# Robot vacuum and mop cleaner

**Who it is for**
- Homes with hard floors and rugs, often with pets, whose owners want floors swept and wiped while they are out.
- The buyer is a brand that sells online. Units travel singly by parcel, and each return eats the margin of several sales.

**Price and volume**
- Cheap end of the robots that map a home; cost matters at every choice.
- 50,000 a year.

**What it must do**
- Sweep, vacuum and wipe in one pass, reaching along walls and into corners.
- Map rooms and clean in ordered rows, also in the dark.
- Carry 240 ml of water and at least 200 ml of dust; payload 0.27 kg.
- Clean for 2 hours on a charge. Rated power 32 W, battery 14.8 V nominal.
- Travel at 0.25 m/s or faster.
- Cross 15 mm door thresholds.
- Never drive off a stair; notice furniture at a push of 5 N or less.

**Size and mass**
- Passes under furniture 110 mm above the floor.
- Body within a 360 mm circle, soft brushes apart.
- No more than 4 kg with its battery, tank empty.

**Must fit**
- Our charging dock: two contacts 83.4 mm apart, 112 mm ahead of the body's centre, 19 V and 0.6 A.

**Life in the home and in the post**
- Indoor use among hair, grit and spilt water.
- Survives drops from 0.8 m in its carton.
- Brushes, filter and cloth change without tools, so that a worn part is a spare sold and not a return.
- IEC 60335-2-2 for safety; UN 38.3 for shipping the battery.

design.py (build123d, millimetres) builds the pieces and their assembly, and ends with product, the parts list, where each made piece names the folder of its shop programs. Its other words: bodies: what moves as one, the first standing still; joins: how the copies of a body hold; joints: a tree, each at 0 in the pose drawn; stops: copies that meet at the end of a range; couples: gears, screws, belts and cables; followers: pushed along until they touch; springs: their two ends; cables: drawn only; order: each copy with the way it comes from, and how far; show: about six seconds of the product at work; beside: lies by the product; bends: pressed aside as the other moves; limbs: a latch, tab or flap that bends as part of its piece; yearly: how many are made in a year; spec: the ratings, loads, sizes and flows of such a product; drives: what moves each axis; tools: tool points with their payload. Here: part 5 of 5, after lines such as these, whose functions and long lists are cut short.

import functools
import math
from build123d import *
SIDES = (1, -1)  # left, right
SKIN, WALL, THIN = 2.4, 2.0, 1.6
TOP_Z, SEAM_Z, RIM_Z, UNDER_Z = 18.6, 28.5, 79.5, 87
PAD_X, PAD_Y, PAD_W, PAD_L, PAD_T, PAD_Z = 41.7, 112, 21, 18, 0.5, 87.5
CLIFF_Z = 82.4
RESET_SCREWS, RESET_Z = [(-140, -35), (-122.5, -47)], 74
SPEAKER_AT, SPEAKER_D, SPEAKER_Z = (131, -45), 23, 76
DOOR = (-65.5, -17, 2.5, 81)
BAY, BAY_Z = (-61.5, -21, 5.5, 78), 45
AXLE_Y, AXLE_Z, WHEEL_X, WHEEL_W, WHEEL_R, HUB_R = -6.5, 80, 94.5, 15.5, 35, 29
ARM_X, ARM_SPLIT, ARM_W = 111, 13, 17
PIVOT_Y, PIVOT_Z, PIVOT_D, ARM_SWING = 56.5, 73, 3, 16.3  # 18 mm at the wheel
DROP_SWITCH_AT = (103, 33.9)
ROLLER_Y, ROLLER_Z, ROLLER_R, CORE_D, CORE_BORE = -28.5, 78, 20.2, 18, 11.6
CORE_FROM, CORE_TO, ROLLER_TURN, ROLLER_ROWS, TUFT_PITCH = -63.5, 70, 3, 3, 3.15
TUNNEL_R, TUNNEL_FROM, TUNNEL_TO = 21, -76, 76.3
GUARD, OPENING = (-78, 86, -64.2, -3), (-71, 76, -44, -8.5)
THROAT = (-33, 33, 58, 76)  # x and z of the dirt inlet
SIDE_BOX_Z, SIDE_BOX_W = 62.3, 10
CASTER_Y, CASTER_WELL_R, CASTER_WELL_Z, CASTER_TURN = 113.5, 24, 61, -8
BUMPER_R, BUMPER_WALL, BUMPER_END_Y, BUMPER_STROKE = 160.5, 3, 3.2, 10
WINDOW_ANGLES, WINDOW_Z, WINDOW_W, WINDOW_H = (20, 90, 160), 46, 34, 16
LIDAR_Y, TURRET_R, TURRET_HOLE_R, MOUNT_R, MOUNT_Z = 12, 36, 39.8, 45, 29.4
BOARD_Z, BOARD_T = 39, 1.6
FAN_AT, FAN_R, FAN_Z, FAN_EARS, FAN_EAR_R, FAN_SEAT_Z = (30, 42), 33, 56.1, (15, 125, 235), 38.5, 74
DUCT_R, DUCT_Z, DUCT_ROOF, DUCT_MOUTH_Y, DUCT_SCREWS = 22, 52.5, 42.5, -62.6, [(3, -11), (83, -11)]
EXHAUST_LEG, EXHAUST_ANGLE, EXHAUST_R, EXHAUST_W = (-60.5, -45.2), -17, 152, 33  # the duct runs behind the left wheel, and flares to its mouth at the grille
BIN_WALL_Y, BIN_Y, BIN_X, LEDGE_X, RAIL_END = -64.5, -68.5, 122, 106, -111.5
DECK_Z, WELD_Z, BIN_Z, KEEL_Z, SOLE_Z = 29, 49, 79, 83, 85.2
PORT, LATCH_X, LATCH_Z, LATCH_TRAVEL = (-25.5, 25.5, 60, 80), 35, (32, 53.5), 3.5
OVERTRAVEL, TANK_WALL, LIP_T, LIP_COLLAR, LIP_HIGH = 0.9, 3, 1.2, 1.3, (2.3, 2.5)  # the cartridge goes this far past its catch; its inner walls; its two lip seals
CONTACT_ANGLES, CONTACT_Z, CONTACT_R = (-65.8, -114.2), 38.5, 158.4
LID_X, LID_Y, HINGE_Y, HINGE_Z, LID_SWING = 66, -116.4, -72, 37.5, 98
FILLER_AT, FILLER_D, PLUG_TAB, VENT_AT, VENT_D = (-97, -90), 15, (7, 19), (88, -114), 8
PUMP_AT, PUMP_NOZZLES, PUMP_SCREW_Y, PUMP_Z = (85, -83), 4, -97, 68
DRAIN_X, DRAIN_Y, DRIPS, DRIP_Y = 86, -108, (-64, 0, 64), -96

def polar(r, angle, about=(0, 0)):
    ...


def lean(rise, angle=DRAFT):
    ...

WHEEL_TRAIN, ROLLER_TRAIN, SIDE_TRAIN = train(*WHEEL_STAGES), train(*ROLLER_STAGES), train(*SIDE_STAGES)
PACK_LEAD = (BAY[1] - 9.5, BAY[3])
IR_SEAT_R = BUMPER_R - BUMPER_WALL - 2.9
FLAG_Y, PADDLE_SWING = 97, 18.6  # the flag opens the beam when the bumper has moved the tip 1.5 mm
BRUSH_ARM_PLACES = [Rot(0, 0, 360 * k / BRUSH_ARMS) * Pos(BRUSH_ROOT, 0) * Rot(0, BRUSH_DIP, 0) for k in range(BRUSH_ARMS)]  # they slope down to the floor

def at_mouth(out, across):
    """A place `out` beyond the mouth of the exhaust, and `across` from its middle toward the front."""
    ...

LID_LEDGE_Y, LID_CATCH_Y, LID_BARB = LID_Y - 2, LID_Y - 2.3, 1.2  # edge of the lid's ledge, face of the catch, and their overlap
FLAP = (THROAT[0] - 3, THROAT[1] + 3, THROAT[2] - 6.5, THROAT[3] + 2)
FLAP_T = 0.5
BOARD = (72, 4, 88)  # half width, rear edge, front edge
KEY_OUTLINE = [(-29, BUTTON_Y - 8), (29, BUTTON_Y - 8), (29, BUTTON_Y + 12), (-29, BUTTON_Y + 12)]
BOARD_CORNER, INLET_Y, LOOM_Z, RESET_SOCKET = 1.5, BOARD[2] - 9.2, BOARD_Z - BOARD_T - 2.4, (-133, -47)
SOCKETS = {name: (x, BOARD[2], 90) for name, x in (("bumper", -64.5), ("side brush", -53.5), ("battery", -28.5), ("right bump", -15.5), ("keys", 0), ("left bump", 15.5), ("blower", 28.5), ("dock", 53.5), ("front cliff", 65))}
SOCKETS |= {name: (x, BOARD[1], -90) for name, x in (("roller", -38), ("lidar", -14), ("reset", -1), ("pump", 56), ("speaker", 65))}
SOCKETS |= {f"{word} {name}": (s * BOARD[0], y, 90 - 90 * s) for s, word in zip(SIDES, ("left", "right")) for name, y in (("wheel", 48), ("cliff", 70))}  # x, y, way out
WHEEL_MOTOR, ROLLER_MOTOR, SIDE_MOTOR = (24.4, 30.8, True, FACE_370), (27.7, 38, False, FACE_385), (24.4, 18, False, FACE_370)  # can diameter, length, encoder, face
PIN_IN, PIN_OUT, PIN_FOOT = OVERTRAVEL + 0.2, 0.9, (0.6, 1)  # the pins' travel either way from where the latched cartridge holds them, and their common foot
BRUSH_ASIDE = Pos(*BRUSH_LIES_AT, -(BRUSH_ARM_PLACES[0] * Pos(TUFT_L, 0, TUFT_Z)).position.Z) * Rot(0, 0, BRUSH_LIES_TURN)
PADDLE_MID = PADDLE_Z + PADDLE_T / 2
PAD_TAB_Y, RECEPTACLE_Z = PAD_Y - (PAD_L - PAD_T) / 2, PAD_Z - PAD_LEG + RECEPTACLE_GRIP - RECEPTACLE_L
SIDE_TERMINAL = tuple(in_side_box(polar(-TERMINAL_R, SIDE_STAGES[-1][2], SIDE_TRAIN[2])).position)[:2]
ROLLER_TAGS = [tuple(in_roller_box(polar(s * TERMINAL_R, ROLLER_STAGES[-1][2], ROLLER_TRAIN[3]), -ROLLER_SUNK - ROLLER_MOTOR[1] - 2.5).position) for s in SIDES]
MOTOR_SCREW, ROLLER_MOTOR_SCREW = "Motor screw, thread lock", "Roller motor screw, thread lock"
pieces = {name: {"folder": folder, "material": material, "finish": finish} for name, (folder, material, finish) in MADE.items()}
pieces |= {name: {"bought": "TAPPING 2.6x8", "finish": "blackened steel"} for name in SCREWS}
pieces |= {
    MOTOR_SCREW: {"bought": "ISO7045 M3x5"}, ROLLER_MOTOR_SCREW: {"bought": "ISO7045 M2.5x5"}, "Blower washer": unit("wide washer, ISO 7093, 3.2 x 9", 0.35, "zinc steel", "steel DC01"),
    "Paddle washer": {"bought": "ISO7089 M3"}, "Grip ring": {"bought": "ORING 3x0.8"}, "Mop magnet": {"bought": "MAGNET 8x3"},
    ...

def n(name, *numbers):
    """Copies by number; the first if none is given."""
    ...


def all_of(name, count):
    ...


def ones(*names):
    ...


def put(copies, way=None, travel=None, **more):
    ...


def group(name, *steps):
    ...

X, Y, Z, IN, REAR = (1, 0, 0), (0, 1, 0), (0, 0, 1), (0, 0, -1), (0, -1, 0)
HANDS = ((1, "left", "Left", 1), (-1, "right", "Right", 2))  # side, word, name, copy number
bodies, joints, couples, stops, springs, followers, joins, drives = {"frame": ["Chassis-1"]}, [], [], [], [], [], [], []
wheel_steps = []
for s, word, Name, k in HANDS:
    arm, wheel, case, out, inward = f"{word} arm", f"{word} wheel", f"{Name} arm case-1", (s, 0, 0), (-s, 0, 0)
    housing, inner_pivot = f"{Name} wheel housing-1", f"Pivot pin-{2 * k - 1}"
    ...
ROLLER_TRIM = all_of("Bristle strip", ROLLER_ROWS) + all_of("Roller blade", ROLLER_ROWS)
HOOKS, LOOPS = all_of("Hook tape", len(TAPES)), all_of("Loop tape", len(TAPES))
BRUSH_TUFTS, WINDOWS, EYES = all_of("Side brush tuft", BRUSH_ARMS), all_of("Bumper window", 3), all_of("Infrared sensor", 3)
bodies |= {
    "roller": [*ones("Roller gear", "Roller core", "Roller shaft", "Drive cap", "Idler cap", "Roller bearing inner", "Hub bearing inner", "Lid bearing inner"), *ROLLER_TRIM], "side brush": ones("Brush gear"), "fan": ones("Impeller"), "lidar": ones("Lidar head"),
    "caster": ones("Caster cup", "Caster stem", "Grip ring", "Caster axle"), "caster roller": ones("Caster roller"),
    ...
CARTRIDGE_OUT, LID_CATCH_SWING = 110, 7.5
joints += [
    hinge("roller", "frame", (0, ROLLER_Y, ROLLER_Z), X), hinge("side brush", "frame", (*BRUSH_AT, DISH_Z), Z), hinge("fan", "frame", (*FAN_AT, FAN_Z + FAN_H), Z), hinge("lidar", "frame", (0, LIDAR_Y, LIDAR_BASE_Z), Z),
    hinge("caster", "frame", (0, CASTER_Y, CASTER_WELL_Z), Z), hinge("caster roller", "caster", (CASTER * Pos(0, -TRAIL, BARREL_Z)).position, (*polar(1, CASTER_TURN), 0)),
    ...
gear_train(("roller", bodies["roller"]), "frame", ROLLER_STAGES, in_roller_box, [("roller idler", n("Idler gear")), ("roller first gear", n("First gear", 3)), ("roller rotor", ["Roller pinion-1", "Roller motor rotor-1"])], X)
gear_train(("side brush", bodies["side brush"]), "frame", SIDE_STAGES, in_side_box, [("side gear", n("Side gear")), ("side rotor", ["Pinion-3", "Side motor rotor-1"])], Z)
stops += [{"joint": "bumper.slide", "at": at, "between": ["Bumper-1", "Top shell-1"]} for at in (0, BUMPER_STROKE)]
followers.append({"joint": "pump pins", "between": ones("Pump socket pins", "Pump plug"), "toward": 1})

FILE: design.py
stops += [{"joint": "pump pins", "at": at, "between": ones("Pump socket pins", "Pump socket")} for at in (-PIN_IN, PIN_OUT)]
stops += [{"joint": "cartridge", "at": -OVERTRAVEL, "between": ["Cartridge tub-1", "Chassis-1"]}, {"joint": "latch", "at": 0, "between": ["Cartridge latch-1", "Cartridge top-1"]}, {"joint": "latch", "at": LATCH_TRAVEL, "between": ["Cartridge latch-1", "Cartridge tub-1"]},
          {"joint": "bin lid", "at": 0, "between": ["Bin lid-1", "Lid seal-1"]}, {"joint": "bin lid", "at": LID_SWING, "between": ["Bin lid-1", "Cartridge top-1"]}]
drives += [
    {"joint": "roller", "by": ones("Roller motor", "Roller motor rotor"), "rated": 0.05, "peak": 0.25, "speed": 7500},
    {"joint": "side brush", "by": ones("Side motor", "Side motor rotor"), "rated": 0.03, "peak": 0.15, "speed": 600},
    {"joint": "fan", "by": ones("Blower", "Impeller"), "rated": 0.008, "peak": 0.02, "speed": 108000},
    {"joint": "lidar", "by": ones("Lidar base", "Lidar head"), "rated": 0.003, "peak": 0.01, "speed": 1980},
]
joins += [[copy, "Bottom cover-1", "glue"] for copy in (*all_of("Cliff sensor", 3), "Speaker-1")] + [[copy, "Chassis-1", "glue"] for copy in ones("Intake mesh", "Bin gasket", "Outlet gasket", "Pump socket", "Battery socket", "Counterweight")]
joins += [[copy, "Roller core-1", "glue"] for copy in ROLLER_TRIM] + [["Side brush hub-1", copy, "overmould"] for copy in BRUSH_TUFTS]
joins += [[hook, "Mop plate-1", "glue"] for hook in HOOKS] + [[copy, "Mop cloth-1", "sew"] for copy in (*LOOPS, "Mop cloth-2")]
joins += [[window, "Bumper-1", "glue"] for window in WINDOWS] + [[eye, window, "glue"] for eye, window in zip(EYES, WINDOWS)]
joins += [["Idler pin-1", "Roller gear case-1", "press"], ["Gear pin-1", "Roller gear case-1", "press"], ["Gear pin-2", "Side gear case-1", "press"], ["Roller pinion-1", "Roller motor rotor-1", "glue"], ["Pinion-3", "Side motor rotor-1", "glue"]]
joins += [[f"{a}-1", f"{b}-1", how] for a, b, how in (
    ("Top panel", "Top shell", "glue"), ("Battery pad", "Battery cover", "glue"), ("Duct cover", "Duct", "weld"), ("Blower gasket", "Duct cover", "glue"), ("Duct gasket", "Intake mesh", "glue"),
    ("Exhaust gasket", "Blower", "glue"), ("Exhaust foam", "Duct cover", "glue"), ("Bumper rubber", "Bumper", "glue"),
    ("Drive cap", "Roller core", "glue"), ("Idler cap", "Roller core", "glue"), ("Roller shaft", "Drive cap", "glue"), ("Roller shaft", "Idler cap", "glue"), ("Roller bearing inner", "Roller shaft", "press"),
    ("Hub bearing outer", "Roller gear case", "press"), ("Lid bearing outer", "Roller gear lid", "press"), ("Guard", "Chassis", "snap"), ("Guard", "Bottom cover", "snap"), ("Guard seal", "Guard", "glue"),
    ("Caster stem", "Caster cup", "press"), ("Caster axle", "Caster cup", "snap"), ("Cartridge top", "Cartridge tub", "weld"), ("Cartridge sole", "Cartridge tub", "weld"), ("Bin shelf", "Cartridge tub", "weld"),
    ("Lid seal", "Bin shelf", "glue"), ("Tank vent", "Cartridge top", "glue"), ("Inlet flap", "Cartridge tub", "glue"),
    ("Filler plug", "Cartridge top", "press"), ("Pump plug", "Cartridge tub", "glue"), ("Filter frame", "Bin lid", "press"), ("Mop magnet", "Mop plate", "glue"), ("Cloth binding", "Mop cloth", "sew"))]

RIGHT = (-1, 0, 0)
cartridge_steps = [
    group("bin lid", put("Bin lid-1"), put(ones("HEPA filter", "HEPA rim"), Z, 20), put("Foam filter-1", Z, 20), put("Filter mesh-1", Z, 20), put("Filter frame-1", Z, 20)),
    group("cartridge top", put("Cartridge top-1"), *[put(f"Rear contact-{k + 1}", (*polar(1, a), 0), 10) for k, a in enumerate(CONTACT_ANGLES)], put(ones("Filler plug", "Tank vent"), IN, 15), put("@bin lid", Z, 30)),
    group("cartridge", put("Cartridge tub-1"), put("Cartridge sole-1", Z, 15), put("Inlet flap-1", path=[[0, -6, 0], [0, 0, -50]]), put("Bin shelf-1", IN, 20), put("Lid seal-1", IN, 25),
          put("Pump plug-1", IN, 20), put(n("Latch spring", 1, 2), IN, 40), put("Cartridge latch-1", IN, 35), put("@cartridge top", IN, 35),
          put(n("Pump hose", 1, 2), IN, 60), put("Pump-1", IN, 55), put("Pump screw-1", IN, 55), put("Pump cover-1", IN, 15), put("Pump screw-2", IN, 20)),
    put("@cartridge", REAR, CARTRIDGE_OUT),
]
order = [
    put("Chassis-1"),
    put(ones("Pump socket", "Pump socket pins"), path=[[0, 6, 0], [0, 0, -40]]), put("Intake mesh-1", path=[[0, 3, 0], [0, 0, -40]]), put("Duct gasket-1", path=[[0, 3, 0], [0, 0, -40]]), put(ones("Bin gasket", "Outlet gasket"), REAR, 110),
    group("caster roller", put("Caster roller-1"), put("Caster axle-1", (*polar(1, CASTER_TURN), 0), 35)),
    group("caster", put("Caster cup-1"), put("Caster stem-1", IN, 20), put("Grip ring-1", IN, 10), put("@caster roller", Z, 30)), put("@caster", Z, 50),
    put(n("Paddle", 1, 2), IN, 30), put(n("Paddle washer", 1, 2), IN, 30), put(n("Paddle screw", 1, 2), IN, 40), put(n("Paddle spring", 1, 2), IN, 30),
    put("Left bump switch-1", path=[[7, 0, 0], [0, 0, -40]]), put("Right bump switch-1", path=[[-7, 0, 0], [0, 0, -40]]), put(n("Switch screw", 1, 2), IN, 40),
    group("roller gear lid", put("Roller gear lid-1"), put(ones("Lid bearing outer", "Lid bearing inner"), X, 10)),
    group("roller gearbox", put("Roller gear case-1"), put(ones("Idler pin", "Gear pin"), RIGHT, 25), put(ones("Hub bearing outer", "Hub bearing inner"), RIGHT, 20), put(ones("Roller motor", "Roller motor rotor"), X, 20), put(n(ROLLER_MOTOR_SCREW, 1, 2), RIGHT, 25), put("Roller pinion-1", RIGHT, 25),
          put(["First gear-3", "Roller gear-1"], RIGHT, 25), put("Idler gear-1", RIGHT, 25), put("@roller gear lid", RIGHT, 15), put(all_of("Roller case screw", 3), RIGHT, 20)),
    put("@roller gearbox", IN, 80), put(n("Gearbox screw", 1, 2), Z, 20),
    group("side gearbox", put("Side gear case-1"), put("Gear pin-2", Z, 25), put(ones("Side motor", "Side motor rotor"), IN, 20), put(n(MOTOR_SCREW, 5, 6), Z, 25), put("Pinion-3", Z, 25),
          put("Side gear-1", Z, 25), put("Brush gear-1", Z, 25), put("Felt washer-1", Z, 30), put("Side gear lid-1", Z, 30), put(n("Side case screw", 1, 2), Z, 25)),
    put("@side gearbox", IN, 80), put(n("Side box screw", 1, 2), IN, 60),
    *wheel_steps,
    group("blower", put(ones("Blower", "Impeller")), put("Exhaust gasket-1", REAR, 10)),
    put(all_of("Blower mount", 3), IN, 60), put("@blower", IN, 70), put(n("Blower mount", 4, 5, 6), IN, 60), put(all_of("Blower washer", 3), IN, 60), put(all_of("Blower screw", 3), IN, 60),
    group("duct", put("Duct-1"), put("Duct cover-1", Z, 15), put("Blower gasket-1", Z, 10), put("Exhaust foam-1", (*polar(1, EXHAUST_ANGLE), 0), 10)), put("@duct", IN, 50), put(n("Duct screw", 1, 2), IN, 45),
    put("Counterweight-1", IN, 50), put("Battery socket-1", path=[[0, -5, 0], [0, 0, 50]]),
    group("bottom", put("Bottom cover-1"), put(n("Charging pad", 1, 2), Z, 20), put([*all_of("Cliff sensor", 3), *ones("Speaker", "Reset board")], IN, 70), put(n("Reset screw", 1, 2), IN, 70)),
    put("@bottom", Z, 100), put(n("Pad receptacle", 1, 2), IN, 50), put("Main board-1", IN, 30), put(all_of("Board screw", 3), IN, 30), put(ones("Left grille", "Right grille"), IN, 60),
    group("key board", put("Key board-1"), put(["Key switch-1", "Key plunger-1"], IN, 10), put(["Key switch-2", "Key plunger-2"], IN, 10)),
    group("top", put("Top shell-1"), put("Turret cover-1", Z, 50), put(all_of("Turret screw", 3), Z, 25), put(ones("Lidar base", "Lidar head"), Z, 50), put(all_of("Lidar screw", 3), Z, 25), put("@key board", Z, 25), put(n("Key screw", 1, 2), Z, 25)),
    *cartridge_steps, put("@top", IN, 50), put(all_of("Body screw", 8), Z, 70),
    group("bumper", put("Bumper-1"), *[put(copy, (*polar(-1, a), 0), 15) for copies in (WINDOWS, EYES) for copy, a in zip(copies, WINDOW_ANGLES)], put("Bumper rubber-1", Y, 170)),
    put("@bumper", IN, 90), put("Bumper strip-1", Z, 50), put(all_of("Strip screw", 6), Z, 30), put(n("Button", 1, 2), IN, 30), put("Top panel-1", IN, 30),
    put("Battery-1", Z, 60), group("battery cover", put("Battery cover-1"), put("Battery pad-1", IN, 10)),
    put("@battery cover", path=[[-3, 0, 0.6], [0, 0, 40]], turn={"at": [DOOR[1], 0, UNDER_Z - 1], "axis": [0, 1, 0], "angle": 12}), put(n("Cover screw", 1, 2), Z, 25),
    group("roller", put("Roller core-1"),
          *[put(f"{name}-{k + 1}", (0, *polar(1, 90 - ROLLER_TURN - 360 * (k + half) / ROLLER_ROWS)), 25) for name, half in (("Bristle strip", 0), ("Roller blade", 0.5)) for k in range(ROLLER_ROWS)],
          put("Drive cap-1", RIGHT, 20), put("Roller shaft-1", X, 150), put("Idler cap-1", X, 20), put(ones("Roller bearing outer", "Roller bearing inner"), X, 10)),
    put("@roller", path=[[4.5, 0, 0], [0, 0, 60]]),
    group("guard", put("Guard-1"), put("Guard seal-1", Z, 10)), put("@guard", path=[[0, -3, 0.6], [0, 0, 40]], turn={"at": [0, GUARD[3], UNDER_Z - 1], "axis": [-1, 0, 0], "angle": 12}),
    group("mop", put("Mop plate-1"), put(ones("Left mop latch", "Right mop latch", "Mop magnet"), IN, 20), *[put(list(pair), Z, 10) for pair in zip(HOOKS, LOOPS)], put("Mop cloth-1", Z, 10), put("Mop cloth-2", Z, 10), put("Cloth binding-1", Z, 10)),
    put("@mop", REAR, CARTRIDGE_OUT),
    group("side brush", put("Side brush hub-1"), *[put(tuft, (BRUSH_ASIDE * at).x_axis.direction, 20) for tuft, at in zip(BRUSH_TUFTS, BRUSH_ARM_PLACES)]), put("@side brush", (-1, 1, 0), 150),
]

def lead(d, colour, *corners):
    """A cable through (body, x, y, z) corners, each rounded as widely as its two legs allow, up to a radius of 8 d."""
    owners, points = [c[0] for c in corners], [Vector(*c[1:]) for c in corners]
    legs = [b - a for a, b in zip(points, points[1:])]
    bends = [0, *(math.tan(math.radians(a.get_angle(b)) / 2) for a, b in zip(legs, legs[1:])), 0]
    radii = [leg.length / (a + b) for leg, a, b in zip(legs, bends, bends[1:])]
    through = [(owners[0], points[0], legs[0])]
    for k in range(1, len(legs)):
        reach = bends[k] * min(radii[k - 1], radii[k], 8 * d)
        through += [(owners[k], points[k] + leg.normalized() * way * reach, leg) for way, leg in ((-1, legs[k - 1]), (1, legs[k]))]
    through.append((owners[-1], points[-1], legs[-1]))
    apart = [b for a, b in zip([None, *through], through) if a is None or (b[1] - a[1]).length > 0.5]
    return {"d": d, "finish": f"{colour} plastic", "through": [[body, [round(v, 2) for v in at], [round(v, 3) for v in way.normalized()]] for body, at, way in apart]}


def twin(d, colour, *corners):
    """A lead and its return, side by side."""
    return [lead(d, shade, *[(body, *(v + s * 0.37 * d for v in at)) for body, *at in corners]) for s, shade in zip(SIDES, (colour, "black"))]


def on(body, *points):
    return [(body, *p) for p in points]


def plugged(name, out, *points):
    """From a socket of the main board, straight `out`, and on through the points."""
    x, y, way = SOCKETS[name]
    return on("frame", (x, y, LOOM_Z), (*polar(out, way, (x, y)), LOOM_Z), *points)


def bumper_loom(start, end):
    """Along the inside of the bumper, under the paddles, from one infrared sensor to the next."""
    way, r = math.copysign(1, end - start), IR_SEAT_R - 0.6
    return on("bumper", *[(*polar(r, a), z) for a, z in ((start + 3.4 * way, WINDOW_Z + 5.5), *[(start + (end - start) * k / 7, 60) for k in range(1, 7)], (end - 3.4 * way, WINDOW_Z + 5.5))])


# Rails: 14.8 V from the pack (2.2 A at work, 6 A with every motor at its limit), through its protection board, a 7 A fuse and the power switch, which the start key closes and the STM32 holds;
# 19 V 0.6 A from the dock's pads to a BQ24610 charger; 5 V 1.5 A from a TPS5430, fed by pack or dock; 3.3 V 0.5 A from an AMS1117. Sockets of the main board, and what drives or reads each lead:
#   left and right wheel: a DRV8871 each, limited to 0.94 A; Hall encoder and drop switch on inputs of the STM32, which stops both bridges when a wheel drops or stalls
#   roller (14.8 V 2 A), side brush (14.8 V 0.3 A), pump (5 V 0.15 A): low-side MOSFETs with flywheel diodes; a shunt each tells a jammed roller or side brush
#   blower: 14.8 V, rated 1.5 A but held to 12 W (0.8 A) by its PWM output, and tachometer input; lidar: 5 V 0.4 A, serial line to the ESP32 and PWM for its motor; speaker: PAM8302A
#   cliff sensors and the bumper's infrared sensors: 3.3 V, switched emitters, analog inputs; bump switches, keys, reset key and mop sensor: inputs with pull-ups
cables = [
    *twin(1.8, "red", *on("frame", (SOCKETS["battery"][0], BOARD[2] - 4, LOOM_Z), (SOCKETS["battery"][0], BOARD[2] + 9, LOOM_Z), (SOCKETS["battery"][0], BOARD[2] + 9, BAY_Z + 5), (PACK_LEAD[0], BAY[3] + 3.6, BAY_Z + 5))),
    lead(1.4, "red", *plugged("dock", 11, (SOCKETS["dock"][0], BOARD[2] + 11, 50), (PAD_X, PAD_TAB_Y, 56), (PAD_X, PAD_TAB_Y, RECEPTACLE_Z))),
    lead(1.4, "black", *plugged("dock", 5, (SOCKETS["dock"][0], BOARD[2] + 5, 55.5), (-PAD_X + 6, BOARD[2] + 5, 55.5), (-PAD_X, PAD_TAB_Y, 57), (-PAD_X, PAD_TAB_Y, RECEPTACLE_Z))),
    *twin(1.5, "yellow", *plugged("blower", 8, (SOCKETS["blower"][0], BOARD[2] + 8, 49), (SOCKETS["blower"][0], 69, 49), (SOCKETS["blower"][0], 69, FAN_Z))),
    *twin(1.2, "red", *plugged("side brush", 9, (SIDE_TERMINAL[0], SIDE_TERMINAL[1], LOOM_Z), (*SIDE_TERMINAL, SIDE_BOX_Z - SIDE_MOTOR[1] - 2.5))),
    lead(1.5, "red", *plugged("roller", 7, (-34.5, -9, 40), ROLLER_TAGS[1])),
    lead(1.5, "black", *plugged("roller", 7, (-34.5, -12, 34.3), (-34.5, -26, 34.3), ROLLER_TAGS[0])),
    # The leads of lidar and keys lie in loops, long enough to be plugged in with the top shell standing beside the robot
    *twin(1.2, "white", *plugged("lidar", 12, (-26, -14, 49), (-28, -58, 49), (2, -58, 49), (-4, -18, 49), (-4, -14, MOUNT_Z + 0.6))),
    *twin(1.2, "blue", *plugged("pump", 20, (83, -22, LOOM_Z), (83, -34, 61), (PUMP_AT[0], -62, 61), (PUMP_AT[0], -62, WELD_Z + 2), (PUMP_AT[0], BIN_WALL_Y + 1.2, WELD_Z - 2))),
    *twin(1, "blue", *on("cartridge", (PUMP_AT[0], BIN_Y - SKIN - 1.1, WELD_Z), (PUMP_AT[0], BIN_Y - SKIN - 5, WELD_Z - 8), (PUMP_AT[0], PUMP_AT[1] + 6, PUMP_Z - 32))),
    *twin(1.2, "yellow", *plugged("speaker", 15, (86.5, -18, LOOM_Z), (86.5, -30, 59), (86.5, -46.6, 59), (SPEAKER_AT[0] - 7, -46.6, 59), (SPEAKER_AT[0] - 7, SPEAKER_AT[1] - 8, SPEAKER_Z - 3))),
    *twin(1.2, "white", *plugged("reset", 56, (RESET_SOCKET[0], -52, LOOM_Z), (*RESET_SOCKET, RESET_Z - 4))),
    *twin(1.2, "white", *plugged("keys", 9, (0, 97, 48), (2, 25, 48), (-11, 25, 48), (-8, 92, 42), (-8, 123, 38), (0, 123, MOUNT_Z + BOARD_T + 2), (0, KEY_OUTLINE[2][1], MOUNT_Z + BOARD_T + 2))),
    *twin(1.2, "dark grey", *plugged("front cliff", 16, (48, 119, 42.5), (21, 129, 42.5), (19, 140.5, 42.5), (19, 140.5, 60), (6, 142, 70), (6, 142, CLIFF_Z - 3.4))),
    # The bumper's lead hangs out at the front when the top shell is on; its loop lets it be plugged into the middle sensor before the bumper is fitted
    *twin(1.2, "dark grey", *plugged("bumper", 16, (-82, 100, 38), (-108, 74, 46), (-98, 68, 50), (-76, 110, 46), (-48, 113, 42.5), (-24, 128, 42.5), (-24, 146, 42.5)), *on("bumper", (-4, IR_SEAT_R - 2.6, 43))),
    *twin(1.2, "dark grey", *bumper_loom(WINDOW_ANGLES[1], WINDOW_ANGLES[0])),
    *twin(1.2, "dark grey", *bumper_loom(WINDOW_ANGLES[1], WINDOW_ANGLES[2])),
]
for s, word, _, _ in HANDS:
    side = lambda *points: [(s * x, y, z) for x, y, z in points]
    motor_y, motor_z = AXLE_Y + WHEEL_TRAIN[3][0], AXLE_Z + WHEEL_TRAIN[3][1]
    encoder_x = ARM_X - WHEEL_MOTOR[1] - 1.6
    cables += [
        *twin(1.5, "orange", *plugged(f"{word} wheel", 12, *side((84, 26, LOOM_Z))), *on(f"{word} arm", *side((encoder_x, 22, motor_z - 8), (encoder_x, motor_y - 11.2, motor_z - 3.4)))),
        *twin(1, "grey", *plugged(f"{word} wheel", 6, *side((88, 27, 33.3), (DROP_SWITCH_AT[0] - 5, DROP_SWITCH_AT[1] - 4.7, 33.3)))),
        *twin(1.2, "dark grey", *plugged(f"{word} cliff", 10, *side((96, 63.5, 33), (130, 63.5, 33), (136, 47, 33), (136, 37, 60), (140, 37, 70), (140, 37, CLIFF_Z - 3.4)))),
        *twin(1, "grey", *plugged(f"{word} bump", 9.5, (SOCKETS[f"{word} bump"][0], FLAG_Y + 0.5, PADDLE_MID - 4.6))),
    ]

product = {
    "name": "Robot vacuum cleaner and mop",
    "yearly": 50000,
    "pieces": pieces, "bodies": bodies, "joins": joins, "joints": joints, "stops": stops, "couples": couples, "followers": followers, "springs": springs, "drives": drives, "cables": cables, "order": order,
    "limbs": [
        {"name": "lid catch", "of": "Bin shelf-1", "box": [[-7, LID_CATCH_Y - 3, DECK_Z - 1], [7, LID_CATCH_Y + 3, WELD_Z - 3]], "at": [0, LID_CATCH_Y - 0.9, WELD_Z - 3], "axis": [-1, 0, 0], "range": [0, LID_CATCH_SWING]},
        {"name": "inlet flap", "of": "Inlet flap-1", "box": [[FLAP[0] - 1, THROAT[2] - 1.5, -1], [FLAP[1] + 1, FLAP[3] + 1, 1]], "at": [0, BIN_Y - SKIN - lean(THROAT[2] - WELD_Z) - FLAP_T / 2, THROAT[2] - 1.5], "axis": [1, 0, 0], "range": [0, 45]},
    ],
    "bends": [["Bin gasket-1", "Cartridge tub-1"], ["Outlet gasket-1", "Bin lid-1"]],  # the cartridge folds the two lips back as it latches
    "tools": [{"on": "Cartridge tub-1", "at": [0, -105, 55], "payload_kg": 0.27}],  # the load that it carries: 240 ml of water, and dust
    "beside": ["Side brush hub-1", *BRUSH_TUFTS],
    # On the floor the roller sweeps back toward the scraper and the throat, and the side brush inward
    "show": [
        {"move": {"left arm": ARM_SWING, "right arm": ARM_SWING, "lidar": 360}, "seconds": 0.8},
        {"move": {"left wheel": 360, "right wheel": 360, "roller": 1080, "side brush": -540, "fan": -3600, "lidar": 1440, "caster roller": 970, "inlet flap": 45}, "seconds": 2, "steady": True},
        {"move": {"bumper.slide": BUMPER_STROKE, "roller": 1260, "side brush": -630, "fan": -4320, "lidar": 1620}, "seconds": 0.4},
        {"move": {"bumper.slide": 0, "left wheel": 180, "right wheel": 540, "caster": 90, "caster roller": 1400, "roller": 1980, "side brush": -990, "fan": -6480, "lidar": 2340}, "seconds": 1.4, "steady": True},
        {"move": {"left arm": 0, "right arm": 0, "latch": LATCH_TRAVEL, "inlet flap": 0}, "seconds": 0.6},
        {"move": {"cartridge": 70}, "seconds": 1},
    ],
    "spec": {"size": [322, 321, 115], "grams": 3300, "volts": 14.8, "watts": 32, "run_hours": 2, "flows": [
        {"of": "air", "bar": 0.03, "in": [0, ROLLER_Y - TUNNEL_R - 4, (THROAT[2] + THROAT[3]) / 2], "out": [*at_mouth(-2, 0), DUCT_Z - 10], "open": {"inlet flap": 45}, "bore": 10},
        {"of": "water", "bar": 0.1, "in": [*FILLER_AT, WELD_Z], "out": [DRIPS[1], DRIP_Y, UNDER_Z - 0.5], "bore": 1},
    ]},
}
